**Background**
Pattern and mould shops cut tall patterns, moulds and trimmed sheet parts in tooling board, plastics, wood and light alloy. Low routers can't reach over such work, and steep faces need a tilted tool. These shops need a tall CNC gantry milling router with a tilting spindle. The maker builds 20 a year. It has machining, sheet-metal, fabrication, paint and electrical shops, and buys from foundries, moulders, heat treaters and component dealers.

**Goals**
- Travel: at least 1,400 mm lengthwise, 1,100 mm across and 900 mm vertically.
- Workpieces up to 800 mm high, under a cutter that stands 100 mm out of its holder.
- Clamping area of at least 1,000 x 1,000 mm, with 12 mm T-slots to DIN 650. Workpiece up to 400 kg.
- Tool tilts from vertical to horizontal on both sides.
- Rapid speed of at least 13 m/min horizontally and 10 m/min vertically.
- Cutting force of 300 N at the cutter's tip, in any direction.
- Spindle: at least 20,000 rpm and 4.5 kW. Tools up to 3 kg.
- Automatic change between at least five stored tools.

**Constraints**
- The users' tool holders are ISO 30.
- Supply: 380 V, three phases, 50 Hz, with at most 10 kW of drive motors; air at 7 bar.
- Floor area with all movement and the operator's console: 3,500 x 3,200 mm. Headroom: 4,800 mm.
- At most 4,500 kg, on a plain concrete floor without a foundation.
- Chips and dust fall on everything below the tool.
- The emergency stop brakes all motion before power is removed. Nothing may sink or swing when power fails.
- Free-standing console, with all controls 900 to 1,650 mm above the floor.
- The drives' cabinet stands apart and is a separate supply. The user fences the cell.

# The design

**What the brief means in loads**

The 300 N at the cutter looks small, but it acts far below the portal's guides. With the tool down at the table, it pulls about 1.7 m below the lowest vertical guide. Stiffness therefore sizes the structure, and strength hardly matters. The other large load is the vertical axis's own weight, which must be held with the power off.

**Portal, table and ram**

1. *The table moves and the portal stands still.* A moving portal would save floor length. But its beam shells (about 315 kg), column tubes (335 kg) and the saddle with ram and head (an estimated 385 kg) already make about 1,035 kg, before flanges and rails. The table with its frame, rack and 400 kg of work is estimated at 1,000 kg, runs low, and needs one screw. The floor area allows the moving table: it sweeps 3,127 mm.

2. *The vertical rails ride on the ram, and their blocks sit on the saddle.* With the rails on the saddle, the saddle would be at least 531 mm (over the blocks) + 900 mm = 1,431 mm tall. This one is 645 mm.

3. *The beam is a closed box*, 590 x 272 mm in 10 mm plate, made of two bent shells. The 300 N at table height twists it with 300 x 1,922 = 577 Nm. As a plain closed box it gives way about 0.013 mm at the tool. An open section of the same plate would be roughly a thousand times softer in twist. Two size 30 rails, 504 mm apart, carry the saddle.

4. *The columns* are 300 mm square tube with 10 mm walls. Each is two stacked weldments, bolted at 1,265 mm. They stand 1,710 mm apart, which leaves 164 mm beside the 1,382 mm wide table tray, and about 85 mm at the columns' foot gussets.

5. *The ram* is two 150 x 100 x 6 mm tubes, a web and a foot. At the lowest position its foot is 1,080 mm below the lower blocks. A force of 300 N at the foot bends the two tubes 300 x 1,080³ / (3 x 210,000 x 16.8 million) = 0.036 mm. At the holder's end, 630 mm lower, it is about four times that. This is the price of the long stroke.

**Four driven axes**

6. *Lengthwise (X).* The screw is 25 mm thick and 1,807 mm long between its bearing pairs. With a root of 21.4 mm it whirls at about 1,240 rpm, so I allow 990. A 10 mm lead fails even at the brief's limits: a 1,607 mm span allows about 1,250 rpm, and 13 m/min needs 1,300. A 20 mm lead turns at 750 rpm for 15 m/min. A 1 kW servo gives 4.8 x 2π / 0.020 x 0.9 = 1,350 N. After 300 N for cutting, about 1 kN is left to accelerate 1,000 kg.

7. *Across (Y).* The span is 1,427 mm, so a 10 mm lead can run at 1,500 rpm, under its limit of about 1,590. A 750 W servo with 2.4 Nm gives the same 1,350 N.

8. *Vertical (Z).* Ram, head, spindle and tool are estimated at 308 kg, or 3.0 kN. A counterweight would add that mass to the saddle again. A 2 kW servo on a 10 mm lead gives 5.4 kN, which covers weight and cutting. Holding takes 3,020 x 0.010 / 2π = 4.8 Nm, and the motor's spring-applied brake holds 10 Nm. The peak of 16.2 kN is within the screw bearings' axial limit of 26 kN. But four M8 screws hold the housing, and four the nut's housing, by friction alone: about 4 x 29 kN x 0.15 = 17 kN, too near that peak. Before release the servo's peak must be limited, or both joints dowelled. The 1,207 mm span allows about 2,200 rpm; 12 m/min takes 1,200.

9. *Tilt.* The cutter's tip is 404 mm from the tilt axis: 300 N x 0.404 = 121 Nm. A 750 W servo and a 126:1 cycloidal reducer give 2.4 x 126 x 0.8 = 240 Nm. The rest would hold 43 kg even 280 mm off the axis, and the spindle lies much closer. The servo's brake holds 2.5 x 126 = 315 Nm, against 118 Nm of that weight, so the spindle can't swing when power fails. Pins meet a urethane sleeve at 95 degrees.

10. *One drive layout for three axes.* A steel housing carries the thrust bearings at one end and the servo at the other. It is 118 mm long, so that both shafts fill their coupling hubs and leave 16 mm for the jaws. The X and Z servos have 55 mm shafts; a 20 mm adapter brings them to the same depth as the 35 mm shaft on Y. Buffers at both ends meet the nut housing.

**Chips, tools and leads**

11. The X screw runs under a sheet cover that rests only on the bed's ends. The carrier that links nut and table passes 9 mm below its lips. Blocks have seals, and rail holes are capped.

12. Six forks stand behind the table, where the table's own travel brings them under the spindle. That needs no extra axis.

13. Two energy chains lead from the beam to the saddle and from the saddle to the ram. A duct takes the leads on to the head, and a wrapped loop follows the tilt. The spindle cable and the Y, Z and tilt power leads rise about 2 m in the far column. A clamp on the column, behind the junction box, takes their weight and pull, which would otherwise work a live or earth core loose in its socket. An oil pump feeds the Z blocks and the Y and Z nuts; the Y blocks and the X axis have grease nipples.

**Making 20 a year**

- Frame, table frame, ram, head and cradle: S235 tube, bar and plate, sawn or laser-cut, some bent, then welded. At 20 a year this avoids large casting patterns. They are stress relieved and milled whole, so flanges start at 22 mm and finish at 20.
- Covers: 2 mm DC01 sheet, laser-cut and bent, powder coated.
- Edges: all cut edges on trays, duct, ram cover, column bases, table, chain bridge and bed lips are broken by 0.3 to 0.5 mm, on sheet before bending and on plate after its last cut, because burrs would cut hands and leads. Only the ram cover's holes for clinch nuts stay sharp, as the nuts need that metal to grip.
- Screw housings, supports and servo adapters: milled steel blocks, blackened.
- Table: steel plate, faced on both sides to 30 mm, with seven T-slots.
- X nut shim: ground to the gap measured at assembly.
- Tilt adapter: turned aluminium, both pilots in one chucking.
- Bought: rails, blocks, screws, bearings, servos, couplings, reducer, spindle, chains, feet, control unit.

**Assembly and service**

1. Level the base on its eight feet; bolt and dowel the bed to it.
2. Fit the X rails, blocks and bench-built screw drive, then shim, carrier, cover, table frame, table and tool rack.
3. Stand the columns, lift on the beam, square it to X, ream and dowel.
4. Fit the Y rails, blocks and drive.
5. Join saddle and ram on trestles. Lift them by the holes in the ram tubes and hang the saddle's ledge on the upper Y blocks.
6. Fit head, reducer, cradle and spindle; scrape the head shim to tram the spindle.
7. Lay chains and leads, clamp the power leads to the far column, close the covers, connect the console and prove the stop circuit.

The screw cover slides off lengthwise. The X servo has 60 mm to the bed's end plate, enough to draw its 55 mm shaft.

**Check against the brief**

| Target | Verdict |
|---|---|
| Travel 1,400, 1,100 and 900 mm | Met: 1,600, 1,220 and 1,000 mm inside the soft limits |
| Work 800 mm high | Met: 916 mm under a 100 mm cutter |
| Clamping area 1,000 x 1,000 mm, slots | Met: 1,200 x 1,220 mm, 12 mm slots |
| 400 kg on the table, 3 kg tool | Drives sized for both; structure to be tested |
| Tilt to horizontal, both sides | Met: 90 degrees each way |
| Speed 13 m/min, vertically 10 | Met: 15 m/min horizontally, 12 vertically |
| 300 N at the cutter | Drives meet it; deflection at low ram positions to be tested |
| Spindle ISO 30, 20,000 rpm, 4.5 kW | Met: ISO 30, 24,000 rpm, 5.5 kW |
| Five stored tools | Met: six |
| Supply, at most 10 kW of motors | Met: 380 V; spindle and axis motors add up to 5.5 + 1 + 0.75 + 2 + 0.75 = 10.0 kW; 7 bar air |
| Floor area 3,500 x 3,200 mm | Met: about 3,130 x 2,860 mm with console |
| Headroom 4,800 mm | Met: 4,303 mm with the ram at its upper buffers |
| Mass at most 4,500 kg, plain concrete floor | About 3,600 kg, to be weighed; with 400 kg of work, 4.9 kN mean per foot, each rated 20 kN; on four feet alone, 9.8 kN each and 0.9 N/mm² on the concrete |
| Chips and dust | To be tested: the X rails lie open beside the screw cover, and need covers of their own if the block seals don't suffice |
| Stop, power failure | Brakes on Z and tilt; missed for the ram, which needs a second brake; whole circuit to be tested with the cabinet |
| Console, controls at 900 to 1,650 mm | Met: controls and screen between about 1,030 and 1,440 mm |

Trade-offs I accept or still have to settle (the model doesn't yet have the second Z brake named here):
- The X drive is soft: an estimated 16 N/µm with 1,000 kg rings at about 20 Hz, so acceleration must be tuned gently.
- The screw cover sags an estimated 4 mm, which leaves 5 mm for chips.
- The Z drive's two screwed joints have no dowels yet, and hold the servo's peak with too little margin: before release, that peak must be limited or the joints dowelled.
- The forks are reached only 3 mm inside the X soft limit.
- One brake, behind one coupling, holds the ram; if either fails, 308 kg drop on whoever reaches under it. This need is missed. Before release, a second spring-applied brake must act on the Z screw itself. Still to be worked out are its torque, well above the 4.8 Nm of holding, a longer lower journal, a seat between the ram tubes, its own relay in the stop circuit, and a way for its lead, as the Y chain is full.
- The interface board's lamps can't be seen with the box shut.

design.py (build123d, millimetres) builds the pieces and their assembly, and ends with product, the parts list, where each made piece names the folder of its shop programs. Part 1 of 5:

FILE: design.py
"""Tall fixed-portal CNC router: moving table (X), saddle (Y), ram (Z), tilting spindle (A), and its control pedestal."""
from functools import cache
from math import asin, cos, degrees, hypot, pi, radians, sin, sqrt, tan

from build123d import *

# x runs along the table's travel, with 0 at the columns' front face; y runs along the beam.

# ---------------------------------------------------------------- travels
# From stop to stop. The controller keeps 10 mm and 5 degrees short of each, which leaves 1600, 1220, 1000 and 90 each way.
X_RANGE = (-140, 1480)
Y_RANGE = (-620, 620)
Z_RANGE = (-300, 720)
TILT_RANGE = (-95, 95)

# ---------------------------------------------------------------- stock and fastenings
FLANGE, PLATE, SHEET = 20, 10, 2
# Base, bed, columns, beam, ram, table frame, carrier, head and cradle are welded, stress relieved, and then milled whole on a portal mill,
FLANGE_BLANK, BLANK, SEAT_DEPTH = 22, 25, 2  # the plate from which a flange is faced; that into which seats are milled, and their depth
PITCH = {3: 0.5, 4: 0.7, 5: 0.8, 6: 1.0, 8: 1.25, 10: 1.5, 12: 1.75}
CLEAR = {3: 3.4, 4: 4.5, 5: 5.5, 6: 6.6, 8: 9, 10: 11, 12: 13.5}
HEAD = {3: 5.5, 4: 7, 5: 8.5, 6: 10, 8: 13, 10: 16, 12: 18}  # ISO 4762
SINK, SINK_DEPTH = {6: 11, 8: 15, 10: 18}, {6: 7, 8: 9, 10: 11}  # counterbores
CLINCH = {4: (5.4, 7.9), 5: (6.4, 8.7)}  # self-clinching nuts: hole, body
WASHER = (13, 24, 2.5)  # ISO 7089 M12
SIDES = (1, -1)  # far, near


def row(first, pitch, count):
    return [first + pitch * i for i in range(count)]


def centred(pitch, count):
    return row(-pitch * (count - 1) / 2, pitch, count)


def grid(us, vs):
    return [(u, v) for u in us for v in vs]


def corners(u, v):
    return grid((-u, u), (-v, v))


def ring(d, count, start=0):
    return [(d / 2 * cos(radians(a)), d / 2 * sin(radians(a))) for a in row(start, 360 / count, count)]


def border(us, vs):
    return [(u, v) for u, v in grid(us, vs) if u in (us[0], us[-1]) or v in (vs[0], vs[-1])]


def mirrored(half):
    """An outline that is symmetric about u = 0, from its right half."""
    return [*half, *[(-u, v) for u, v in reversed(half)]]


# ---------------------------------------------------------------- base
TUBE, TUBE_WALL = 200, 8
BASE_BOTTOM = 105
BASE_TOP = BASE_BOTTOM + TUBE
BASE_MID = BASE_BOTTOM + TUBE / 2
SEAT_TOP = BASE_TOP + FLANGE
FRONT_X, FRONT_HALF, FRONT_BEVEL, FRONT_BOTTOM = -1180, 755, 88, 120  # the front cross member
FRONT_HEIGHT = BASE_TOP - FRONT_BOTTOM
CROSS_X, CROSS_HALF = (65, 500), 1150  # the tubes of the outriggers
LONG_Y = 350
LONG_START, LONG_END = FRONT_X + TUBE / 2, CROSS_X[0] - TUBE / 2
LONG_FOOT_X, FRONT_FOOT_Y, CROSS_FOOT_Y, CROSS_FOOT_OUT = -305, 645, 1095, 45
FEET = [(x, s * y) for x, y in ((FRONT_X, FRONT_FOOT_Y), (LONG_FOOT_X, LONG_Y), (CROSS_X[0] - CROSS_FOOT_OUT, CROSS_FOOT_Y), (CROSS_X[1] + CROSS_FOOT_OUT, CROSS_FOOT_Y)) for s in SIDES]
FOOT_PAD, FOOT_STUD, FOOT_D, STUD_HOLE = (110, 130, 25), 24, 130, 25
FOOT_PADS = [(x, y, (FRONT_BOTTOM if x == FRONT_X else BASE_BOTTOM) - FOOT_PAD[2]) for x, y in FEET]
LUG_X, LUG_SIZE, LUG_Z = 315, (466, 68), (115, 291)
FRONT_SEAT_AT, FRONT_SEAT, FRONT_BOLTS = (FRONT_X, 550), (335, 300), grid(centred(128, 3), [75])
MID_SEAT_AT, MID_SEAT, MID_BOLTS = (-485, 520), (720, 320), grid(centred(150, 5), [80])
GUSSET_X, GUSSET = row(-690, 258, 3), (160, 175)
REAR_FLANGE_AT, REAR_FLANGE, REAR_BOLTS, BED_DOWELS = (300, 420), (600, 272), grid(centred(160, 4), [-105]), [(0, -105)]

# ---------------------------------------------------------------- bed
BED_X, BED_LENGTH, BED_Y = -220, 2380, 456  # middle and length of the side tubes
BED_BOTTOM = SEAT_TOP + FLANGE
BED_TOP = BED_BOTTOM + TUBE
BED_HALF, BED_GAP = BED_Y + TUBE / 2, BED_Y - TUBE / 2
BED_ENDS = [BED_X - s * (BED_LENGTH + PLATE) / 2 for s in SIDES]
RIB_X, RIB_Z = (-560, -160, 260), (5, 160)  # besides the two under each seat of the screw
LIP_WIDTH, LIP_HEIGHT = 50, 62
X_RAIL_Y, X_RAIL_LENGTH = 410, 2400
X_BLOCK_X = (-1215, -565)
WAY_HALF, WAY_TOP, WAY_RIDGE, WAY_RISE, WAY_BOTTOM = 320, 574, 145, 18, 499  # cover over the X screw
WAY_LIP = 10  # the cover sags between the bed's ends, and its lips stay clear of the carrier that runs under them
WAY_SCREWS = grid(centred(150, 5), [518])
WAY_REST, WAY_TOP_SCREWS = 300, (-230, 230)  # the cover lies on the bed's ends, and slides off lengthwise
RIB_HOLE_Y, RIB_HOLE_Z, RIB_HOLE = 200, 382, 40

# ---------------------------------------------------------------- guides: HGR rails with HGH-CA blocks
GUIDE = {25: dict(width=23, height=22, pitch=60, screw=6, sink=(11, 9), block=(84, 48, 40), body=58, holes=35, thread=8),
         30: dict(width=28, height=26, pitch=80, screw=8, sink=(14, 12), block=(97, 60, 45), body=70, holes=40, thread=10)}
PAD_WIDTH, SHOULDER, PAD_THREAD = 60, 2, 15
X_PAD, Y_PAD, Z_PAD = 25, 35, 25  # thickness of the bars under the rails
X_HOLES, Y_HOLES, Z_HOLES = centred(60, 40), centred(80, 31), centred(60, 32)
PORT_DROP, PORT_DEPTH, ELBOW = 9, 6, (10, 6)  # M6 lubrication ports in the blocks' end caps; reach and height of an elbow's spigot

# ---------------------------------------------------------------- screw drives: z along the screw, x away from the seat
SCREW_D, JOURNAL, SHAFT_END, CENTRE_HEIGHT = 25, 20, 15, 40
LEADS = (20, 10, 10)  # X, Y, Z: the long X screw turns half as fast as the Y screw, and so stays under its whirling speed
# A 60 degree pair at the motor takes the thrust; a 7004 pair floats at the tail, and only supports the screw.
THRUST_D, THRUST_W, SHOULDER_BORE, NIP = 47, 15, 40, 0.3  # 20TAC47; the pair stands proud, so that the cap clamps it
BEARING_D, BEARING_W = 42, 12  # 7004
LOCK_COLLAR, LOCK_NUT, JOURNAL_THREAD = 6, 16, 18
HOUSING_W, TAIL_L, TAIL_TOP = 130, 30, 27
CAVITY_D, CAVITY_Z, COUPLING_Z = 50, 35, 50  # the lock nut's hexagon stands free in the cavity, for a socket from the servo's end
COUPLING_HUB, COUPLING_JAWS, SPIDER_HOLE = 17, 16, 18  # jaw coupling 40 x 50: each shaft fills its hub, and ends before the jaws
HOUSING_BOLTS, HOUSING_SINK, TAIL_SINK = grid((-35, 35), (16, 70)), 14, 21
WINDOW_Z, WINDOW = 72, (30, 72)  # for the lock nut's locking screw and the coupling's clamp screws
SERVO_PILOT, SERVO_BOLTS, SERVO_SHAFT, SERVO_REACH, PILOT_DEPTH = 70, ring(90, 4, 45), 19, 35, 4  # 80 mm servo flange
HOUSING_L = COUPLING_Z + COUPLING_HUB + COUPLING_JAWS + SERVO_REACH
Z_SERVO_SIZE, Z_SERVO_PILOT, Z_SERVO_BOLTS, Z_SERVO_SHAFT, SERVO_SPIGOT = 130, 110, ring(145, 4, 45), 22, 3  # 130 mm servo flange, on X too
Z_SERVO_REACH, Z_SERVO_LENGTH, X_SERVO_LENGTH = 55, 216, 122
CAP, CAP_SCREWS = (58, 62, 8), corners(20, 23)
NUT_D, NUT_FLANGE, NUT_FLAT, NUT_BOLTS = 40, 12, 24, [p for p in ring(51, 8) if abs(p[1]) > 1]  # DIN 69051, 25 mm
NUT_LENGTH, NUT_HOUSING_L, NUT_HALF, NUT_BACK = 85, 60, 60, 25
NUT_REACH, NUT_FOOT_BOLTS = 90, corners(28, 18)
X_NUT_REACH, X_NUT_BOLTS, NUT_SHIM = 40, corners(45, 18), 6
Y_NECK_OFFSET, Y_NECK_WIDTH, Y_NECK_BOLTS = 59, 42, corners(11, 18)
SEAT_WIDTH, SEAT_BACK, DRIVE_SEAT, TAIL_SEAT = 140, BLANK - SEAT_DEPTH, (-15, 100), (-40, 100)
SEAT_LANE, SEAT_RUN_OUT = HOUSING_W + 2, 25  # the cutter stays inside the beam's windows and the ram's tubes
BUFFER_D, BUFFER_H, BUFFER_STUD, BUFFERS_AT = 30, 40, 12, grid([0], (-50, 50))  # two on each support meet the nut housing head on
SPACER = 20  # under the buffers at the motor's end: at both ends they have 27 of stroke before steel meets steel
SENSOR, SENSOR_Y, SENSOR_Z, SENSOR_SCREWS = (12, 18, 30), -32, 68, grid((-6, 6), [-8])  # the nut housing passes 3 above its face
LEAD_HOLE, LEAD_HOLE_Z = 18, 38
NUT_END = BUFFER_H + NUT_HOUSING_L / 2  # from a support to the nut at the end of its travel

# ---------------------------------------------------------------- table
TABLE_X, TABLE = -890, (1200, 1220, 30)
SLOT_X, SLOT, T_SLOT = centred(150, 7), (12, 20), (20, 8)  # DIN 650, 12 mm
BEARER_Y, BEARER_WIDTH, BEARER_HEIGHT = centred(510, 3), 50, 22
TABLE_BOLTS = grid(centred(150, 8), BEARER_Y)
X_RAIL_Z = BED_TOP + X_PAD - SHOULDER
FRAME_SEAT = X_RAIL_Z + GUIDE[25]["block"][2]
FRAME_BOTTOM = FRAME_SEAT - SEAT_DEPTH
FRAME_TOP = FRAME_BOTTOM + FLANGE
TABLE_TOP = FRAME_TOP + BEARER_HEIGHT + TABLE[2]
FRAME_X, FRAME_HALF = (-1520, -130), 570
FRAME_WINDOWS, FRAME_WINDOW_Y = ((-1450, -1280), (-1150, -1030), (-810, -630), (-500, -330)), (45, 475)
FRAME_CLAMPS, CARRIER_CLAMPS = grid(X_BLOCK_X, (-200, 200)), grid([0], (-200, 200))  # hold them down for milling
X_NUT_X = -920  # leaves the X servo room to be drawn off before the bed's rear end
X_SCREW_Z = 480  # close under the carrier, so that the thrust has little lever on it
CARRIER, POST_Y, POST_WIDTH, POST_BOLTS, SHIM_SEAT = (200, 692, 30), 336, 20, (-75, 75), 1
CARRIER_TOP = X_SCREW_Z + X_NUT_REACH + NUT_SHIM - SHIM_SEAT + CARRIER[2]
MANIFOLD_AT, MANIFOLD, MANIFOLD_PORTS, MANIFOLD_SCREWS = (-155, 505), (25, 110, 14), centred(16, 5), (-46, 46)  # grease for X
TRAY_X, TRAY_HALF, TRAY_HEIGHT, TRAY_SHEET = (-1567, -160), 691, 49, 3
TRAY_SCREWS = [*grid(row(-1400, 340, 4), (-555, 555)), *grid([-1507], (-255, 255))]
GUARD_Y, GUARD_RIDGE, GUARD_SCREWS = (-610, -121), (-175, 790), grid([-150], row(-540, 180, 3))
RACK_FRONT, RACK_RIB, RACK_FOOT = -285, 6, 10
RACK_RIB_Y = row(-113, 245, 4)
RACK_SCREWS = grid((-255, -200), row(-40, 245, 3))
TOOL_X, TOOL_Y = -145, [y + d for y in RACK_RIB_Y[:3] for d in (45, 168)]
FORK_BAR_X, FORK_BAR_Z, FORK_BAR, FORK_SCREWS = -80, 820, (40, 12), (-22, 0)
HOOD_X, HOOD_Z, HOOD_DEPTH, HOOD_SCREWS = -275, (715, 900), 55, grid([-238], (800, 850))

# ---------------------------------------------------------------- columns
COLUMN, COLUMN_WALL, COLUMN_Y = 300, 10, 1005
COLUMN_FOOT, SPLIT_Z, COLUMN_TOP = SEAT_TOP + FLANGE, 1265, 2285
LOWER_HEIGHT, UPPER_HEIGHT = SPLIT_Z - FLANGE - COLUMN_FOOT, COLUMN_TOP - SPLIT_Z - 2 * FLANGE
FLANGE_FRONT, FLANGE_HALF, BOLT_EDGE, BOLT_PITCH = -50, 200, 25, 102
BASE_REAR, BASE_INNER, SPLIT_REAR, TOP_REAR = 640, -420, 510, 410
BOLT_ROW = row(FLANGE_FRONT + BOLT_EDGE, BOLT_PITCH, 7)
BASE_BOLTS = border(BOLT_ROW, row(FLANGE_HALF - BOLT_EDGE, -114, 6))
SPLIT_BOLTS, TOP_BOLTS = border(BOLT_ROW[:6], centred(116, 4)), border(BOLT_ROW[:5], centred(116, 4))
DOWEL, DOWELS = 10, [(BOLT_ROW[0], 0), (sum(BOLT_ROW[1:3]) / 2, FLANGE_HALF - BOLT_EDGE)]  # two in each flange joint
CABLE_SLOT_X, CABLE_SLOT = 338, (50, 170)
CHANNEL_REAR, CHANNEL_HALF, CHANNEL_WALL, RIB_Y = 470, 130, 6, 125
FOOT_GUSSET_X, FOOT_GUSSET = (25, 275), (205, 160, 355)  # reach, height outside, height at the column
SERVICE_Z, SERVICE_WINDOW, SERVICE_SCREWS = 560, (170, 120), corners(95, 130)

# ---------------------------------------------------------------- beam
BEAM_X, BEAM_Z, BEAM_HEIGHT, BEAM_HALF, BEAM_BEND = (-32, 240), 2600, 590, 1240, 15
BEAM_DEPTH, BEAM_BOTTOM = BEAM_X[1] - BEAM_X[0], COLUMN_TOP + FLANGE
DIAPHRAGM_Y, DIAPHRAGM_PLAY = (-860, -560, -190, 190, 560, 860), 2  # play between the flanges of the bent shells
Y_RAIL_Z, Y_RAIL_LENGTH = (BEAM_Z + 252, BEAM_Z - 252), 2500
Y_PAD_LENGTH = 2440
Y_RAIL_X = BEAM_X[0] - Y_PAD + SHOULDER
Y_SCREW_X, Y_NUT_Y = BEAM_X[0] + PLATE + SEAT_DEPTH - CENTRE_HEIGHT, -215
Y_SERVO_ROOM = 170  # the servo and the length of its shaft, by which it is drawn off
BEAM_GUSSET_Y, BEAM_GUSSET, TRAY_ARM = (COLUMN_Y - 160, COLUMN_Y + 160), (145, 67, 345), 6
CHAIN_TRAY_X, CHAIN_TRAY_Z, CHAIN_TRAY, TRAY_ARM_Y = 475, 2302, (126, 58), centred(500, 4)
TRAY_WINDOWS = centred(120, 20)
FACE_X, FACE_HALF = -103, 1030  # the long covers
UPPER_COVER, LOWER_COVER = (-33, 142, 198, 177), (-85, -133, -190, -157)  # free edge, step, flange's edge, screws; from the screw's axis
FACE_SCREW_Y, END_TAB, END_TAB_Y = row(-758, 196, 9), 35, (983, -983)
END_COVER_Y, END_COVER_Z = 1002, (-192, 202)
END_FRONT_SCREWS, END_SIDE_SCREWS = grid([1016], (-107, 70)), grid([-19], (-164, 7, 178))
LIGHT_AT, LIGHT_SCREWS = (85, -745), (-25, 25)
BEAM_CABLE_HOLE, BEAM_HOLE, LIGHT_HOLE_Y, LIGHT_HOLE, DIAPHRAGM_WINDOW = (1060, 20), 80, -625, 14, (150, 400)

# ---------------------------------------------------------------- saddle
SADDLE_BACK = Y_RAIL_X - GUIDE[30]["block"][2]
SADDLE, SADDLE_Z = (20, 524, 645), 2602.5
SADDLE_FRONT, SADDLE_TOP = SADDLE_BACK - SADDLE[0], SADDLE_Z + SADDLE[2] / 2
Y_BLOCK_Y, Z_RAIL_Y = (212, -212), 148
Z_BLOCK_Z = (2852, 2405)
Z_NUT_Z, LEDGE = 2770, BLANK - SEAT_DEPTH - SADDLE[0]
LEDGE_Z, LAND_Y = Y_RAIL_Z[0] + GUIDE[30]["block"][1] / 2, -Z_RAIL_Y - GUIDE[25]["block"][1] / 2
LAND_X = SADDLE_FRONT - SEAT_DEPTH
BRIDGE, BRIDGE_ARM, BRIDGE_SCREWS = 6, 130, centred(140, 4)
STRIP_Y, STRIP, STRIP_SCREWS, COUNTERSINK = -242, (6, 80, SADDLE[2]), centred(180, 3), 17.9  # ISO 10642 M8
OILER_X, OILER, OILER_SCREWS, OILER_PORTS = -60, (20, 110, 20), (-47, 47), centred(14, 6)

# ---------------------------------------------------------------- ram
Z_RAIL_X = SADDLE_FRONT - GUIDE[25]["block"][2]
RAM_BACK = Z_RAIL_X - Z_PAD + SHOULDER
RAM_TUBE, RAM_TUBE_Y, RAM_WEB = (150, 100, 6), 120, 6
RAM_BOTTOM, RAM_TOP, WEB_TOP = 1615, 3480, 3200
LIFTING_HOLE, LIFTING_Z = 25, 3440  # for the shackles that lift ram and saddle onto the beam
Z_RAIL_Z, Z_RAIL_LENGTH = 2600, 1960
Z_SCREW_X = SADDLE_FRONT - NUT_REACH
COVER_X, COVER_HALF, COVER_TOP, COVER_BEVEL = (-370, -140), 180, 3583, 110
COVER_SCREW_X, COVER_SCREW_Z = RAM_BACK + 11, [Z_RAIL_Z + z for z in centred(231, 9)]
COVER_WINDOW = ((-20, 75), (3275, 3358))  # for the Z servo's cables
DUCT_HALF, DUCT_DEPTH, DUCT_FLANGE, DUCT_TOP, DUCT_KNEE = 62, 70, 24, 3225, 1675
DUCT_SCREWS = grid((-75, 75), row(1638, 248, 7))
HOOK_Y, HOOK_Z = (170, 330), (3090, 3372)  # the leg that takes the chain
HOOK_SCREWS = grid((90, 145), [3243])  # into the ram cover
HOOK_TAB_X, HOOK_TAB_Z, HOOK_NEAR_Z = -20, (3112, 3200), 3250

# ---------------------------------------------------------------- energy chains
CHAIN_HEIGHT, CHAIN_PITCH, CHAIN_SIDE, CHAIN_BAR = 40, 62, 4, (24, 3)
Z_CHAIN_Y, Z_CHAIN_WIDTH, Z_CHAIN_LOOP, Z_CHAIN_ENDS = 262, 130, 2075, (3140, 2920)
Z_CHAIN_R = (SADDLE_FRONT - COVER_X[0] - CHAIN_HEIGHT) / 2
Y_CHAIN_WIDTH, Y_CHAIN_LOOP, Y_CHAIN_ENDS = 110, -530, (400, 700)
Y_CHAIN_FLOOR = CHAIN_TRAY_Z + TRAY_SHEET
Y_CHAIN_R = (SADDLE_TOP - Y_CHAIN_FLOOR - CHAIN_HEIGHT) / 2
CHAIN_SCREWS, CHAIN_END = (-28, 28), 25  # across the chain, and back from its end
Z_CHAIN_SCREWS, Z_LUG_SCREWS = [(Z_CHAIN_Y + y, Z_CHAIN_ENDS[0] - CHAIN_END) for y in CHAIN_SCREWS], (2880, 2905)
CHAIN_WINDOW = ((Z_CHAIN_Y - 52, Z_CHAIN_Y + 52), (Z_CHAIN_ENDS[0] + 6, DUCT_TOP - 12))  # into the hook

# ---------------------------------------------------------------- head: most heights are measured from the tilt axis
SPINDLE_X, PIVOT_Z, SPINDLE_HALF = -272, 1288, 71.5
HEAD_HALF, HEAD_TOP, HEAD_ROOF, HEAD_X = 90, 1605, 12, (-510, -202)
HEAD_BOLTS, HEAD_DOWEL, HEAD_DOWELS = grid((-320, -225), (-45, 45)), 8, grid([SPINDLE_X], (-60, 60))
ROOF_TABS, ROOF_TAB = (-188, -48), 30
LOOP_D, LOOP_CLAMP_X = 28, 25  # the wrapped leads of the spindle, and their clamp under the roof
LOOP_CLAMP, LOOP_CLAMP_SINK, LOOP_CLAMP_SCREWS = (30, 59, 42), 10, grid([0], (-20, 20))  # DIN 3015-1, size 4
HEAD_NOSE_X, HEAD_NOSE, HEAD_KNEE, HEAD_REAR = -612, 50, 152, -366
HEAD_SCREW_Z, FAR_SCREW_Z, SLOPE_SCREW = (HEAD_KNEE + 10, 10 - HEAD_NOSE), (272, 228), 9  # the last up the slope from its foot
WALL_X, WALL, WALL_TABS, TAB = -405, 15, (257, -37), 36  # the wall that carries the reducer
TIE_AT, TIE = (-491, 129), 12
REDUCER_D, REDUCER_PILOT, REDUCER_SPIGOT, REDUCER_FLANGE, OUTPUT_D = 138, 113, 100, 12, 80  # cycloidal, size 25
REDUCER_BOLTS, OUTPUT_BOLTS = ring(125, 12, 15), ring(55, 8, 22.5)
SPOT_FACE_D, SPOT_FACE = REDUCER_D + 1, 1
REDUCER_X = WALL_X + SPOT_FACE
ADAPTER, ADAPTER_FLANGE, ADAPTER_D, SPIGOT_DEPTH = 28, 10, 106, 6
GEAR_NOSE, SHAFT_TAP = -16, 16  # the input gear's end, from the reducer's flange; the thread in the servo's shaft
STOP_R, STOP_PIN, STOP_SLEEVE, STOP_REACH = 72, (12, 35), (20, 20), 22  # two pins on the cradle meet a sleeved one on the wall
STOP_BORE = 11.96  # an undersize reamer, for a press fit
STOP_ANGLE = TILT_RANGE[1] + 2 * degrees(asin((STOP_PIN[0] + STOP_SLEEVE[0]) / 4 / STOP_R))
CRADLE_STOPS = [(s * STOP_R * sin(radians(STOP_ANGLE)), STOP_R * cos(radians(STOP_ANGLE))) for s in SIDES]
SPINDLE_LANE = 120  # the spindle's seat in the cradle
CRADLE_BACK = SPINDLE_X - SPINDLE_HALF
CRADLE_Z, CRADLE_TABS, CHEEK, CHEEK_REACH, CHEEK_KNEE, OUTPUT_RECESS = (-173, 82), (50, -44, -129), 8, 154, -28, 3
SPINDLE_BOLTS = grid((-40, 40), (-148, 67))  # the spindle's two T-slots
SPINDLE_Z = (-178, 79, 214)  # body's lower end, fan housing's lower end, top
GAUGE_Z, HOLDER_LENGTH, GROOVE_Z = -248, 56, -11  # ISO 30 gauge line; holder below it
NOZZLE_SCREWS = grid([59], (6, -31))

# ---------------------------------------------------------------- pedestal
PEDESTAL_AT, PEDESTAL_TURN = (-778, -1280), -20.5
STAND, STAND_PLATE, STAND_TOP, STAND_SHEET, POST = 500, 12, 66, 4, (130, 236)
CONSOLE_WIDTH, CONSOLE_DEPTH, CONSOLE_FRONT = 330, 120, (-267, 1012)
DESK_LENGTH, DESK_SLOPE, SCREEN_LENGTH, SCREEN_SLOPE = 287, 26, 372, 66
KEY_AT, BUTTON_HOLE = (48, 1108), 22.5
PANEL_AT, PANEL, PANEL_SCREWS = 145, (246, 280, 3), corners(114, 131)
KEYPAD_AT, KEYPAD, KEYPAD_SCREWS = (-38, -52), (150, 140), corners(70, 65)
STOP_AT, KNOBS_AT, BUTTONS_AT = (-42, 88), grid([80], centred(80, 3)), grid((-98, 20), (68, 104))
CNC_AT, CNC, CNC_SCREWS = 187, (336, 280, 22), corners(158, 130)
POST_CABLE_Z, HAND_HOLE, CONSOLE_HOLE = 130, (100, 180), 70

# ---------------------------------------------------------------- junction box, oil and air, behind the far column
BOX, BOARD, BOARD_AT, BOARD_SCREWS = (220, 300, 100), (110, 70, 1.6), (0, 104), corners(50, 30)
BOX_RIM, RIM_SHEET, GASKET, GASKET_GAP = 15, 4, 3, 2  # the foam is squeezed by a third
LID_SIZE, BOX_WALLS = (BOX[0] + 2 * BOX_RIM, BOX[1] + 2 * BOX_RIM), BOX[2] - RIM_SHEET
LID_SCREWS = border(centred(LID_SIZE[0] / 2 - 7, 3), centred(LID_SIZE[1] / 2 - 7, 3))
SOCKETS_AT, SOCKET_SCREWS = ((0, 45), (0, -45)), corners(51.5, 16)  # housing size 16 B
EARTH_AT, ENTRY, ENTRY_SLOT, ENTRY_SCREWS = (-60, -95), (90, 30, 15), (56, 20), (-37, 37)
ENTRY_CABLES = {14: 7, -14: 6, -22: 4, 0: 12}  # place: diameter
TERMINAL_Y, INPUT_X, OUTPUT_X = 27, row(-30, 24, 3), 47  # the board's terminals, from its middle
LEAD_CLAMP_Z, LEAD_CLAMP, LEAD_CLAMP_SCREWS = 583, ((-72, 81), 20, 4), grid((-20, 36), [0])  # on the far column's back, within reach through the box's window
LEAD_CLAMP_CABLES = {73: 7, 0.5: 7, -43: 12, -61.5: 9}  # place: diameter, of the Y, tilt, spindle and Z power leads
PUMP_AT, AIR_AT, UNIT_SCREWS, HOSE_WINDOW = (85, 340), (12, 340), grid((-22, 22), [92]), ((-20, 104), (475, 505))


def toward(point, length, angle):
    return point[0] + length * cos(radians(angle)), point[1] + length * sin(radians(angle))


DESK_REAR = toward(CONSOLE_FRONT, DESK_LENGTH, DESK_SLOPE)
SCREEN_TOP = toward(DESK_REAR, SCREEN_LENGTH, SCREEN_SLOPE)
CONSOLE_CHIN, CONSOLE_NAPE = toward(CONSOLE_FRONT, CONSOLE_DEPTH, DESK_SLOPE - 90), toward(SCREEN_TOP, CONSOLE_DEPTH, SCREEN_SLOPE - 90)
CONSOLE_KNEE = toward(DESK_REAR, CONSOLE_DEPTH / cos(radians(SCREEN_SLOPE - DESK_SLOPE) / 2), (DESK_SLOPE + SCREEN_SLOPE) / 2 - 90)
DESK, SCREEN = (Plane((u, 0, z), (cos(radians(a)), 0, sin(radians(a))), (-sin(radians(a)), 0, cos(radians(a))))
                for (u, z), a in ((toward(CONSOLE_FRONT, PANEL_AT, DESK_SLOPE), DESK_SLOPE), (toward(DESK_REAR, CNC_AT, SCREEN_SLOPE), SCREEN_SLOPE)))

X_DRIVE = Plane((X_NUT_X + X_RANGE[1] + NUT_END + SPACER, 0, X_SCREW_Z), x_dir=(0, 0, 1), z_dir=(1, 0, 0))
Y_DRIVE = Plane((Y_SCREW_X, Y_NUT_Y + Y_RANGE[0] - NUT_END - SPACER, BEAM_Z), x_dir=(-1, 0, 0), z_dir=(0, -1, 0))
Z_DRIVE = Plane((Z_SCREW_X, 0, Z_NUT_Z - Z_RANGE[0] + NUT_END + SPACER), x_dir=(1, 0, 0), z_dir=(0, 0, 1))
DRIVES = (X_DRIVE, Y_DRIVE, Z_DRIVE)
NUTS = (X_NUT_X - X_DRIVE.origin.X, Y_DRIVE.origin.Y - Y_NUT_Y, Z_NUT_Z - Z_DRIVE.origin.Z)  # along each screw
TAILS = tuple(nut - travel - NUT_END for nut, travel in zip(NUTS, (-X_RANGE[0], Y_RANGE[1], Z_RANGE[1])))
TAIL_RIB_X, DRIVE_RIB_X = ([X_DRIVE.origin.X + start + z + s * PLATE / 2 for s, z in zip(SIDES, seat)] for start, seat in ((TAILS[0], TAIL_SEAT), (0, DRIVE_SEAT)))
DECK_TOP = X_SCREW_Z - CENTRE_HEIGHT - SEAT_BACK

# ================================================================ features that many pieces share
UP, DOWN, FRONT, REAR, FAR, NEAR = (0, 0, 1), (0, 0, -1), (-1, 0, 0), (1, 0, 0), (0, 1, 0), (0, -1, 0)
ABOVE, BELOW = (Align.CENTER, Align.CENTER, Align.MIN), (Align.CENTER, Align.CENTER, Align.MAX)
CUT = Mode.SUBTRACT


def cuboid(x, y, z, mode=Mode.ADD):
    with Locations((sum(x) / 2, sum(y) / 2, sum(z) / 2)):
        Box(abs(x[1] - x[0]), abs(y[1] - y[0]), abs(z[1] - z[0]), mode=mode)


def patch(u, v, radius=0, mode=Mode.ADD):
    with Locations((sum(u) / 2, sum(v) / 2)):
        size = abs(u[1] - u[0]), abs(v[1] - v[0])
        RectangleRounded(*size, radius, mode=mode) if radius else Rectangle(*size, mode=mode)


def span(size, middle=0):
    return middle - size / 2, middle + size / 2


def dots(spots, d):
    with Locations(*spots):
        Circle(d / 2, mode=CUT)


def rod(d, z, mode=Mode.ADD):
    with Locations((0, 0, min(z))):
        Cylinder(d / 2, abs(z[1] - z[0]), align=ABOVE, mode=mode)


def holes(points, out, d, depth):
    """Holes from the given points of a face that looks toward `out`."""
    with Locations(*[Plane(p, z_dir=out) for p in points]):
        Cylinder(d / 2, depth, align=BELOW, mode=CUT)


def tapped(points, out, d, depth):
    """Blind threads, drilled three pitches deeper."""
    holes(points, out, d, depth)
    holes(points, out, d - PITCH[d], depth + 3 * PITCH[d])


def sunk(points, out, d, sink, depth):
    """Counterbored holes for socket screws."""
    holes(points, out, SINK[d], sink)
    holes(points, out, CLEAR[d], depth)


def on_x(x, spots):
    return [(x, y, z) for y, z in spots]


def on_y(y, spots):
    return [(x, y, z) for x, z in spots]


def on_z(z, spots):
    return [(x, y, z) for x, y in spots]


def shifted(spots, u, v):
    return [(a + u, b + v) for a, b in spots]


def folded(line, t, r=None):
    """Section of a sheet that lies on the left of the line, bent with the inside radius r."""
    line, r = [Vector(p) for p in line], r or t
    ways = [(b - a).normalized() for a, b in zip(line, line[1:])]
    lefts = [Vector(-w.Y, w.X) for w in (ways[0], *ways, ways[-1])]
    other = [p + (a + b) * (t / (1 + a.dot(b))) for p, a, b in zip(line, lefts, lefts[1:])]
    with BuildSketch() as section:
        Polygon(*line, *reversed(other), align=None)
        for p, q, a, b in zip(line[1:], other[1:], ways, ways[1:]):
            inner, outer = (q, p) if a.cross(b).Z > 0 else (p, q)
            fillet(section.vertices().sort_by_distance(inner)[0], r)
            fillet(section.vertices().sort_by_distance(outer)[0], r + t)
    return section.sketch


def fold(plane, line, t, reach, r=None):
    """Adds a folded sheet: its section lies on the plane, and it reaches from, to along the plane's normal."""
    extrude(plane.offset(reach[0]) * folded(line, t, r), amount=reach[1] - reach[0], dir=plane.z_dir)


def box_section(w, h, wall):
    with BuildSketch() as section:
        RectangleRounded(w, h, 2 * wall)
        RectangleRounded(w - 2 * wall, h - 2 * wall, wall, mode=CUT)
    return section.sketch


# ================================================================ base
FRONT_PROFILE = mirrored([(FRONT_HALF, 0), (FRONT_HALF, FRONT_HEIGHT - FRONT_BEVEL), (FRONT_HALF - FRONT_BEVEL, FRONT_HEIGHT)])
FRONT_BEND, FRONT_CORNER, FRONT_FLOOR = 10, 16, 100


def make_front_cheek():
    with BuildPart() as p:
        fold(Plane.XZ, [(0, FRONT_HEIGHT), (0, 0), ((TUBE - FRONT_FLOOR) / 2, 0)], TUBE_WALL, span(2 * FRONT_HALF), FRONT_CORNER)
        with BuildSketch(Plane.YZ) as s:
            Polygon(*FRONT_PROFILE, align=None)
            fillet(s.vertices().filter_by(lambda v: v.Y > 0), FRONT_BEND + TUBE_WALL)
        extrude(amount=TUBE / 2, mode=Mode.INTERSECT)
    return p.part


def make_front_strap():
    with BuildPart() as p:
        fold(Plane.YZ, [(y, max(z, TUBE_WALL)) for y, z in FRONT_PROFILE], TUBE_WALL, span(TUBE - 2 * TUBE_WALL), FRONT_BEND)
        fillet(p.edges().filter_by(Axis.Y).group_by(Axis.Z)[0], FRONT_CORNER)
    return p.part


def make_front_floor():
    with BuildPart() as p:
        with BuildSketch():
            Rectangle(FRONT_FLOOR, 2 * FRONT_HALF)
            dots([(0, -FRONT_FOOT_Y), (0, 0), (0, FRONT_FOOT_Y)], STUD_HOLE)  # the middle one vents
        extrude(amount=TUBE_WALL)
    return p.part


def make_cross_tube():
    with BuildPart() as p:
        extrude(Plane.XZ * box_section(TUBE, TUBE, TUBE_WALL), amount=CROSS_HALF, both=True)
        holes([(-CROSS_FOOT_OUT, y, -TUBE / 2) for y in (-CROSS_FOOT_Y, 0, CROSS_FOOT_Y)], DOWN, STUD_HOLE, TUBE_WALL)
    return p.part


def make_long_tube():
    with BuildPart() as p:
        extrude(Plane.YZ * box_section(TUBE, TUBE, TUBE_WALL), amount=LONG_END - LONG_START)
        holes([(LONG_FOOT_X - LONG_START, 0, -TUBE / 2)], DOWN, STUD_HOLE, TUBE_WALL)
    return p.part


def make_short_tube():
    with BuildPart() as p:
        extrude(Plane.YZ * box_section(TUBE, TUBE, TUBE_WALL), amount=CROSS_X[1] - CROSS_X[0] - TUBE)
    return p.part


def make_outrigger_end():
    with BuildPart() as p:
        with BuildSketch(Plane.XZ):
            RectangleRounded(CROSS_X[1] - CROSS_X[0] + TUBE, TUBE, 2 * TUBE_WALL)
        extrude(amount=PLATE / 2, both=True)
    return p.part


def make_outrigger_lug():
    with BuildPart() as p:
        with BuildSketch() as s:
            patch(span(LUG_SIZE[0]), (0, LUG_SIZE[1]))
            fillet(s.vertices().group_by(Axis.Y)[-1].sort_by(Axis.X)[0], 30)
        extrude(amount=FLANGE / 2, both=True)
    return p.part


def make_foot_pad():
    with BuildPart() as p:
        with BuildSketch():
            RectangleRounded(*FOOT_PAD[:2], 6)
            dots([(0, 0)], FOOT_STUD)
        extrude(amount=FOOT_PAD[2])
    return p.part


def bolting_plate(size, bolts, d, dowels=()):
    with BuildPart() as p:
        with BuildSketch():
            RectangleRounded(*size, 30)
            dots(bolts, d)
            if dowels:
                dots(dowels, DOWEL)
        extrude(amount=FLANGE / 2, both=True)
    return p.part


def make_front_seat():
    return bolting_plate(FRONT_SEAT, FRONT_BOLTS, 12)


def make_mid_seat():
    return bolting_plate(MID_SEAT, MID_BOLTS, 12)


def make_seat_gusset():
    with BuildPart() as p:
        with BuildSketch(Plane.YZ):
            Polygon((0, 0), (0, -GUSSET[1]), (8, -GUSSET[1]), (GUSSET[0], -8), (GUSSET[0], 0), align=None)
        extrude(amount=PLATE / 2, both=True)
    return p.part


def make_column_seat():
    with BuildPart() as p:
        with BuildSketch():
            patch((FLANGE_FRONT + 5, BASE_REAR - 25), (REAR_FLANGE_AT[1] - REAR_FLANGE[1] / 2 - COLUMN_Y, FLANGE_HALF - 5), 6)
            patch((CROSS_X[0] + TUBE / 2 + 20, CROSS_X[1] - TUBE / 2 - 20), (-340, 100), 20, CUT)
            dots(BASE_BOLTS + shifted(REAR_BOLTS, REAR_FLANGE_AT[0], REAR_FLANGE_AT[1] - COLUMN_Y), 12)
            dots(DOWELS + shifted(BED_DOWELS, REAR_FLANGE_AT[0], REAR_FLANGE_AT[1] - COLUMN_Y), DOWEL)
        extrude(amount=FLANGE / 2, both=True)
    return p.part


def make_near_column_seat():
    with BuildPart() as p:
        add(mirror(make_column_seat(), about=Plane.XZ, mode=Mode.PRIVATE))
    return p.part


# ================================================================ bed
def make_bed_tube():
    with BuildPart() as p:
        extrude(Plane.YZ * box_section(TUBE, TUBE, TUBE_WALL), amount=BED_LENGTH / 2, both=True)
        holes([(0, 0, -TUBE / 2)], DOWN, 13, TUBE_WALL)  # vent
    return p.part


def make_bed_end():
    rest = WAY_TOP - SHEET - BED_BOTTOM
    with BuildPart() as p:
        with BuildSketch(Plane.YZ):
            Polygon(*mirrored([(BED_HALF, 0), (BED_HALF + 14, TUBE), (WAY_REST, TUBE), (WAY_REST, rest)]), align=None)
            with Locations((-BED_GAP + 70, 0), (BED_GAP - 70, 0)):
                Circle(12, mode=CUT)  # drains
            dots(shifted(WAY_SCREWS, 0, -BED_BOTTOM), 5)
        extrude(amount=PLATE / 2, both=True)
        tapped([(0, y, rest) for y in WAY_TOP_SCREWS], UP, 4, 8)
    return p.part


def make_bed_rib():
    with BuildPart() as p:
        with BuildSketch(Plane.YZ):
            patch(span(2 * BED_GAP), RIB_Z)
            patch(span(SEAT_WIDTH + 10), (DECK_TOP - BED_BOTTOM, TUBE), mode=CUT)
            dots([(s * RIB_HOLE_Y, RIB_HOLE_Z - BED_BOTTOM) for s in SIDES], RIB_HOLE)
        extrude(amount=PLATE / 2, both=True)
    return p.part


def make_thrust_deck():
    """Two of these and two ribs make a closed box under the X drive's seat, which takes the screw's thrust and its moment to both bed tubes."""
    with BuildPart() as p:
        Box(DRIVE_RIB_X[1] - DRIVE_RIB_X[0] - PLATE, 2 * BED_GAP, PLATE, align=BELOW)
    return p.part


def make_bed_lip():
    with BuildPart() as p:
        fold(Plane.YZ, [(LIP_WIDTH, 0), (0, 0), (0, -LIP_HEIGHT)], TRAY_SHEET, span(BED_LENGTH))
    return p.part


def make_front_flange():
    return bolting_plate(FRONT_SEAT, FRONT_BOLTS, CLEAR[12])


def make_mid_flange():
    return bolting_plate(MID_SEAT, MID_BOLTS, CLEAR[12])


def make_rear_flange():
    return bolting_plate(REAR_FLANGE, REAR_BOLTS, CLEAR[12], BED_DOWELS)


def rail_pad(size, length, thickness, screws, side_screws=()):
    """A bar along x whose seat, at z = 0, has a shoulder for the rail."""
    g = GUIDE[size]
    with BuildPart() as p:
        cuboid(span(length), span(PAD_WIDTH), (SHOULDER - thickness, SHOULDER))
        cuboid(span(length), (-PAD_WIDTH / 2, g["width"] / 2), (0, SHOULDER), CUT)
        tapped([(x, 0, 0) for x in screws], UP, g["screw"], PAD_THREAD)
        if side_screws:
            tapped([(x, PAD_WIDTH / 2, COVER_SCREW_X - Z_RAIL_X) for x in side_screws], FAR, 5, 10)
    return p.part


def make_x_rail_pad():
    return rail_pad(25, BED_LENGTH, X_PAD, X_HOLES)


def make_y_rail_pad():
    return rail_pad(30, Y_PAD_LENGTH, Y_PAD, Y_HOLES)


def make_z_rail_pad():
    return rail_pad(25, Z_RAIL_LENGTH, Z_PAD, Z_HOLES, [z - Z_RAIL_Z for z in COVER_SCREW_Z])


def make_way_cover():  # two lengths, stitch-welded end to end
    with BuildPart() as p:
        fold(Plane.YZ, mirrored([(WAY_HALF, -WAY_LIP), (WAY_HALF, 0), (WAY_RIDGE, 0), (WAY_RIDGE, WAY_RISE)]), SHEET, (0, BED_LENGTH / 2 + PLATE))
        holes([((BED_LENGTH + PLATE) / 2, y, 0) for y in WAY_TOP_SCREWS], UP, CLEAR[4], SHEET)
    return p.part


def make_way_cover_end():
    with BuildPart() as p:
        with BuildSketch(Plane.YZ):
            patch(span(2 * WAY_HALF), (WAY_BOTTOM - WAY_TOP, 0), 2 * SHEET)
            patch(span(2 * WAY_RIDGE), (-WAY_RISE, WAY_RISE), 2 * SHEET)
            dots(shifted(WAY_SCREWS, 0, -WAY_TOP), CLEAR[5])
        extrude(amount=SHEET / 2, both=True)
    return p.part


# ================================================================ screw drives, alike on X, Y and Z
def seat_bar(length):
    cuboid((-SEAT_BACK, SEAT_DEPTH), span(SEAT_WIDTH), length)
    cuboid((0, SEAT_DEPTH), span(SEAT_LANE), length, CUT)


def make_drive_seat():
    with BuildPart() as p:
        seat_bar(DRIVE_SEAT)
        holes(on_x(0, HOUSING_BOLTS), REAR, 8, SEAT_BACK)
    return p.part

def make_tail_seat():
    with BuildPart() as p:
        seat_bar(TAIL_SEAT)
        holes([(0, y, -TAIL_L / 2) for y, _ in HOUSING_BOLTS[::2]], REAR, 8, SEAT_BACK)
        holes([(0, SENSOR_Y, LEAD_HOLE_Z)], REAR, LEAD_HOLE, SEAT_BACK)
        tapped(on_x(0, shifted(SENSOR_SCREWS, SENSOR_Y, SENSOR_Z)), REAR, 3, 9)
    return p.part


def bore_lead_in(d, z, way):
    with Locations(Plane((0, 0, z), z_dir=(0, 0, way))):
        Cone(d / 2, d / 2 + 0.5, 0.5, align=BELOW, mode=CUT)


def make_drive_housing():
    """Carries the bearing pair at one end and the servo at the other."""
    with BuildPart() as p:
        cuboid(span(2 * CENTRE_HEIGHT), span(HOUSING_W), (0, HOUSING_L))
        rod(THRUST_D, (0, 2 * THRUST_W - NIP), CUT)
        rod(SHOULDER_BORE, (0, HOUSING_L), CUT)
        rod(CAVITY_D, (CAVITY_Z, HOUSING_L), CUT)
        rod(SERVO_PILOT, (HOUSING_L - PILOT_DEPTH, HOUSING_L), CUT)
        bore_lead_in(THRUST_D, 0, -1)
        bore_lead_in(SERVO_PILOT, HOUSING_L, 1)
        with BuildSketch(Plane.YZ):
            patch(span(WINDOW[0]), span(WINDOW[1], WINDOW_Z), 8)
        extrude(amount=CENTRE_HEIGHT, mode=CUT)
        sunk(on_x(CENTRE_HEIGHT, HOUSING_BOLTS), REAR, 8, HOUSING_SINK, 2 * CENTRE_HEIGHT)
        tapped(on_z(0, CAP_SCREWS), DOWN, 5, 11)
        tapped(on_z(0, BUFFERS_AT), DOWN, 8, BUFFER_STUD + 3)
        tapped(on_z(HOUSING_L, SERVO_BOLTS), UP, 6, 15)
    return p.part


def make_servo_adapter():
    """Takes the larger servo of the X or the Z drive."""
    with BuildPart() as p:
        Box(Z_SERVO_SIZE, Z_SERVO_SIZE, FLANGE, align=ABOVE)
        rod(SERVO_PILOT - 0.03, (-SERVO_SPIGOT, 0))
        rod(CAVITY_D, (-SERVO_SPIGOT, FLANGE), CUT)
        rod(Z_SERVO_PILOT, (FLANGE - PILOT_DEPTH, FLANGE), CUT)
        bore_lead_in(Z_SERVO_PILOT, FLANGE, 1)
        sunk(on_z(FLANGE, SERVO_BOLTS), UP, 6, PILOT_DEPTH + SINK_DEPTH[6], FLANGE)
        holes(on_z(FLANGE, Z_SERVO_BOLTS), UP, 8, FLANGE)
    return p.part


def make_bearing_cap():
    with BuildPart() as p:
        with BuildSketch():
            RectangleRounded(*CAP[:2], 6)
            dots([(0, 0)], SHOULDER_BORE)
            dots(CAP_SCREWS, CLEAR[5])
        extrude(amount=-CAP[2])
    return p.part


def make_tail_support():
    with BuildPart() as p:
        cuboid((-CENTRE_HEIGHT, TAIL_TOP), span(HOUSING_W), (-TAIL_L, 0))
        rod(BEARING_D, (-TAIL_L, 0), CUT)
        bore_lead_in(BEARING_D, 0, 1)
        tapped(on_z(0, BUFFERS_AT), UP, 8, BUFFER_STUD + 3)
        sunk([(TAIL_TOP, y, -TAIL_L / 2) for y, _ in HOUSING_BOLTS[::2]], REAR, 8, TAIL_SINK, CENTRE_HEIGHT + TAIL_TOP)
    return p.part


def nut_seat():
    rod(NUT_D, span(NUT_HOUSING_L), CUT)
    bore_lead_in(NUT_D, NUT_HOUSING_L / 2, 1)
    tapped(on_z(NUT_HOUSING_L / 2, NUT_BOLTS), UP, 6, 11)


def nut_housing(reach, bolts):
    with BuildPart() as p:
        cuboid((-NUT_BACK, reach), span(2 * NUT_HALF), span(NUT_HOUSING_L))
        nut_seat()
        tapped(on_x(reach, bolts), REAR, 8, 18)
    return p.part


def make_nut_housing():
    return nut_housing(NUT_REACH, NUT_FOOT_BOLTS)


def make_x_nut_housing():
    return nut_housing(X_NUT_REACH, X_NUT_BOLTS)


def make_nut_shim():
    """Is ground to the gap that is measured at assembly, so that the X nut stands at its screw's height."""
    with BuildPart() as p:
        with BuildSketch(Plane.YZ):
            RectangleRounded(2 * NUT_HALF, NUT_HOUSING_L, 3)
            dots(X_NUT_BOLTS, CLEAR[8])
        extrude(amount=NUT_SHIM)
    return p.part


Y_NUT_REACH = Y_SCREW_X - SADDLE_BACK


def make_y_nut_housing():
    """Its neck passes through the slot between the beam's covers."""
    with BuildPart() as p:
        cuboid(span(2 * NUT_BACK), (-NUT_HALF, Y_NECK_OFFSET + Y_NECK_WIDTH / 2), span(NUT_HOUSING_L))
        cuboid((0, Y_NUT_REACH), span(Y_NECK_WIDTH, Y_NECK_OFFSET), span(NUT_HOUSING_L))
        nut_seat()
        tapped(on_x(Y_NUT_REACH, shifted(Y_NECK_BOLTS, Y_NECK_OFFSET, 0)), REAR, 8, 18)
    return p.part


# ================================================================ table
def block_bolts(size, places):
    return [(u + a, v + b) for u, v in places for a, b in corners(GUIDE[size]["holes"] / 2, GUIDE[size]["holes"] / 2)]


X_BLOCKS = grid(X_BLOCK_X, (X_RAIL_Y, -X_RAIL_Y))
POST_SCREWS = [(X_NUT_X + x, s * POST_Y) for s in SIDES for x in POST_BOLTS]
# Lanes under the frame, for the blocks and the carrier's posts. The far blocks are pushed against their lane's outer wall, which sets them in line.
BLOCK_LANE = span(GUIDE[25]["block"][1], X_RAIL_Y)
FRAME_LANES = [((FRAME_WINDOWS[i][1], FRAME_WINDOWS[i + 1][0]), y) for i, lanes in (
    *[(i, ((BLOCK_LANE[0] - 4, BLOCK_LANE[1]), (-BLOCK_LANE[1] - 2, 2 - BLOCK_LANE[0]))) for i in (0, 2)], (1, [span(POST_WIDTH + 6, s * POST_Y) for s in SIDES])) for y in lanes]


def make_table():
    with BuildPart() as p:
        Box(*TABLE, align=BELOW)
        with Locations(*[(x, 0) for x in SLOT_X]):
            Box(SLOT[0], TABLE[1], SLOT[1], align=BELOW, mode=CUT)
            with Locations((0, 0, -SLOT[1])):
                Box(T_SLOT[0], TABLE[1], T_SLOT[1], align=ABOVE, mode=CUT)
        sunk(on_z(0, TABLE_BOLTS), UP, 10, SINK_DEPTH[10], TABLE[2])
    return p.part


def make_table_frame():
    with BuildPart() as p:
        with BuildSketch(Plane.XY.shift_origin((-TABLE_X, 0, 0))):
            patch(FRAME_X, span(2 * FRAME_HALF), 10)
            for x in FRAME_WINDOWS:
                for s in SIDES:
                    patch(x, [s * y for y in FRAME_WINDOW_Y], 25, CUT)
            dots(POST_SCREWS + FRAME_CLAMPS, CLEAR[10])
            dots(block_bolts(25, X_BLOCKS), CLEAR[6])
            dots(RACK_SCREWS, 8)
            dots(shifted(grid([0], MANIFOLD_SCREWS), *MANIFOLD_AT), 6)
        extrude(amount=FLANGE)
        for x, y in FRAME_LANES:
            cuboid([end - TABLE_X for end in x], y, (0, SEAT_DEPTH), CUT)
        tapped(on_z(FLANGE, shifted(TRAY_SCREWS + GUARD_SCREWS, -TABLE_X, 0)), UP, 5, 10)
    return p.part


def make_table_bearer():
    with BuildPart() as p:
        Box(TABLE[0], BEARER_WIDTH, BEARER_HEIGHT, align=ABOVE)
        holes([(x, 0, BEARER_HEIGHT) for x, y in TABLE_BOLTS if y == 0], UP, 10, BEARER_HEIGHT)
    return p.part


SHIM_LANE = 2 * NUT_HALF + 6


def make_carrier_bar():  # passes under the way cover
    with BuildPart() as p:
        with BuildSketch():
            Rectangle(*CARRIER[:2])
            dots([(z, y) for y, z in X_NUT_BOLTS] + CARRIER_CLAMPS, CLEAR[8])
        extrude(amount=-CARRIER[2])
        cuboid(span(CARRIER[0]), span(SHIM_LANE), (-CARRIER[2], SHIM_SEAT - CARRIER[2]), CUT)
    return p.part


def make_carrier_post():
    with BuildPart() as p:
        Box(CARRIER[0], POST_WIDTH, FRAME_SEAT - CARRIER_TOP, align=BELOW)
        tapped([(x, 0, 0) for x in POST_BOLTS], UP, 10, 21)
    return p.part


def make_table_tray():
    t, (front, rear) = TRAY_SHEET, (x - TABLE_X for x in TRAY_X)
    with BuildPart() as p:
        fold(Plane.YZ, [(-TRAY_HALF, TRAY_HEIGHT), (-TRAY_HALF, 0), (TRAY_HALF, 0), (TRAY_HALF, TRAY_HEIGHT)], t, (front + 2 * t, rear))
        fold(Plane.XZ, [(front, TRAY_HEIGHT), (front, 0), (rear, 0)], t, span(2 * TRAY_HALF - 4 * t))
        cuboid((-TABLE[0] / 2 - 5, rear), span(2 * BEARER_Y[-1] + BEARER_WIDTH + 10), (0, t), CUT)
        cuboid((TABLE[0] / 2, rear), span(2 * RACK_RIB_Y[-1] + 30), (0, t), CUT)
        holes(on_z(t, shifted(TRAY_SCREWS, -TABLE_X, 0)), UP, CLEAR[5], t)
    return p.part


def make_chip_guard():
    x, z = GUARD_RIDGE[0], GUARD_RIDGE[1] - FRAME_TOP
    rise = GUARD_RIDGE[1] - TABLE_TOP
    with BuildPart() as p:
        fold(Plane.XZ, [(-rise, z - rise), (0, z), (0, 0), (FRAME_X[1] - x - 5, 0)], TRAY_SHEET, (0, GUARD_Y[1] - GUARD_Y[0]))
        holes(on_z(TRAY_SHEET, shifted(GUARD_SCREWS, -x, -GUARD_Y[1])), UP, CLEAR[5], TRAY_SHEET)
    return p.part


RACK_SPAN = RACK_RIB_Y[0] - RACK_RIB / 2, RACK_RIB_Y[-1] + RACK_RIB / 2
RACK_FLOOR, RACK_DEPTH = FRAME_TOP + RACK_FOOT, 115


def make_rack_foot():
    with BuildPart() as p:
        with BuildSketch():
            patch((0, RACK_DEPTH), RACK_SPAN)
            dots(shifted(RACK_SCREWS, -RACK_FRONT, 0), CLEAR[8])
        extrude(amount=RACK_FOOT)
    return p.part


def make_rack_rib():
    rear, bar = FORK_BAR_X + FORK_BAR[0] / 2 - RACK_FRONT, FORK_BAR_Z - RACK_FLOOR
    with BuildPart() as p:
        with BuildSketch(Plane.XZ):
            Polygon((0, 0), (RACK_DEPTH, 0), (rear, bar - 30), (rear, bar), (63, bar), (63, 234), (30, 234), (30, 89), (0, 46), align=None)
            patch((55, 125), (52, 76), 10, CUT)
            dots(shifted(HOOD_SCREWS, -RACK_FRONT, -RACK_FLOOR), 5)
        extrude(amount=RACK_RIB / 2, both=True)
    return p.part


def make_fork_bar():
    with BuildPart() as p:
        cuboid(span(FORK_BAR[0]), RACK_SPAN, (0, FORK_BAR[1]))
        holes([(0, y + d, FORK_BAR[1]) for y in TOOL_Y for d in FORK_SCREWS], UP, 5, FORK_BAR[1])
    return p.part


def make_rack_hood():
    t, height, (near, far) = SHEET, HOOD_Z[1] - HOOD_Z[0], (RACK_SPAN[0] - SHEET, RACK_SPAN[1] + SHEET)
    with BuildPart() as p:
        fold(Plane.XY, [(HOOD_DEPTH, far), (0, far), (0, near), (HOOD_DEPTH, near)], t, (0, height - 2 * t))
        fold(Plane.XZ, [(HOOD_DEPTH, height), (0, height), (0, 0)], t, (2 * t - far, -near - 2 * t))
        with BuildSketch(Plane.XZ):
            Polygon((8, 0), (HOOD_DEPTH, 0), (HOOD_DEPTH, HOOD_DEPTH), align=None)
        extrude(amount=far, both=True, mode=CUT)
        holes(on_y(far, shifted(HOOD_SCREWS, -HOOD_X, -HOOD_Z[0])), FAR, CLEAR[5], far - near)
    return p.part


# ================================================================ columns
def column_tube(height):
    with BuildPart() as p:
        extrude(box_section(COLUMN, COLUMN, COLUMN_WALL), amount=height)
    return p.part


def make_lower_column():
    with BuildPart() as p:
        add(column_tube(LOWER_HEIGHT))
        holes([(COLUMN / 2, y, LEAD_CLAMP_Z - COLUMN_FOOT) for y, _ in LEAD_CLAMP_SCREWS], REAR, 6, COLUMN_WALL)  # both columns are alike; the far one carries the clamp
    return p.part


def make_upper_column():
    return column_tube(UPPER_HEIGHT)


def column_flange(rear, inner, bolts, d, cable_way=True):
    with BuildPart() as p:
        with BuildSketch():
            patch((FLANGE_FRONT, rear), (inner, FLANGE_HALF), 4)
            patch(span(COLUMN - 100, COLUMN / 2), span(COLUMN - 100), 25, CUT)
            if cable_way:
                patch(span(CABLE_SLOT[0], CABLE_SLOT_X), span(CABLE_SLOT[1]), 15, CUT)
            dots(bolts, d)
            dots(DOWELS, DOWEL)
        extrude(amount=FLANGE / 2, both=True)
    return p.part


def make_column_base():
    return column_flange(BASE_REAR, BASE_INNER, BASE_BOLTS, CLEAR[12], cable_way=False)


def make_near_column_base():
    with BuildPart() as p:
        add(mirror(make_column_base(), about=Plane.XZ, mode=Mode.PRIVATE))
    return p.part


def make_lower_flange():
    return column_flange(SPLIT_REAR, -FLANGE_HALF, SPLIT_BOLTS, CLEAR[12])


def make_upper_flange():
    return column_flange(SPLIT_REAR, -FLANGE_HALF, SPLIT_BOLTS, 12)


def make_top_flange():
    return column_flange(TOP_REAR, -FLANGE_HALF, TOP_BOLTS, CLEAR[12])


def make_beam_foot():
    return column_flange(TOP_REAR, -FLANGE_HALF, TOP_BOLTS, 12)


CHANNEL_DEPTH, UNIT_BOLTS = CHANNEL_REAR - COLUMN, shifted(UNIT_SCREWS, *PUMP_AT) + shifted(UNIT_SCREWS, *AIR_AT)


def make_column_channel():
    """Stiffens the lower column from behind."""
    with BuildPart() as p:
        fold(Plane.XY, [(0, -CHANNEL_HALF), (CHANNEL_DEPTH, -CHANNEL_HALF), (CHANNEL_DEPTH, CHANNEL_HALF), (0, CHANNEL_HALF)], CHANNEL_WALL, (0, LOWER_HEIGHT), 8)
    return p.part


def make_cable_channel():  # the far column's channel is the cables' way up
    z = SERVICE_Z - COLUMN_FOOT
    with BuildPart() as p:
        add(make_column_channel())
        with BuildSketch(Plane.YZ.offset(CHANNEL_DEPTH)):
            patch(span(SERVICE_WINDOW[0]), span(SERVICE_WINDOW[1], z), 15)
            patch(HOSE_WINDOW[0], [z + v for v in HOSE_WINDOW[1]], 8)
        extrude(amount=-CHANNEL_WALL, mode=CUT)
        holes(on_x(CHANNEL_DEPTH, shifted([*SERVICE_SCREWS, EARTH_AT], 0, z)), REAR, 6, CHANNEL_WALL)
        holes(on_x(CHANNEL_DEPTH, shifted(UNIT_BOLTS, 0, z)), REAR, 5, CHANNEL_WALL)
    return p.part


def make_foot_gusset():
    reach, low, high = FOOT_GUSSET
    with BuildPart() as p:
        with BuildSketch(Plane.YZ):
            Polygon((0, 0), (-reach, 0), (-reach, low), (0, high), align=None)
        extrude(amount=PLATE / 2, both=True)
    return p.part


def make_column_rib():
    with BuildPart() as p:
        with BuildSketch(Plane.XZ):
            Polygon((0, 0), (168, 0), (168, 36), (48, 290), (48, 898), (106, UPPER_HEIGHT), (0, UPPER_HEIGHT), align=None)
        extrude(amount=PLATE / 2, both=True)
    return p.part


# ================================================================ beam
def beam_shell(depth):
    half = BEAM_HEIGHT / 2 * (1 if depth > 0 else -1)
    fold(Plane.XZ, [(depth, half), (0, half), (0, -half), (depth, -half)], PLATE, span(2 * BEAM_HALF), BEAM_BEND)


FACE_SCREWS, END_TAB_SCREWS = (grid(ys, (UPPER_COVER[3], LOWER_COVER[3])) for ys in (FACE_SCREW_Y, END_TAB_Y))
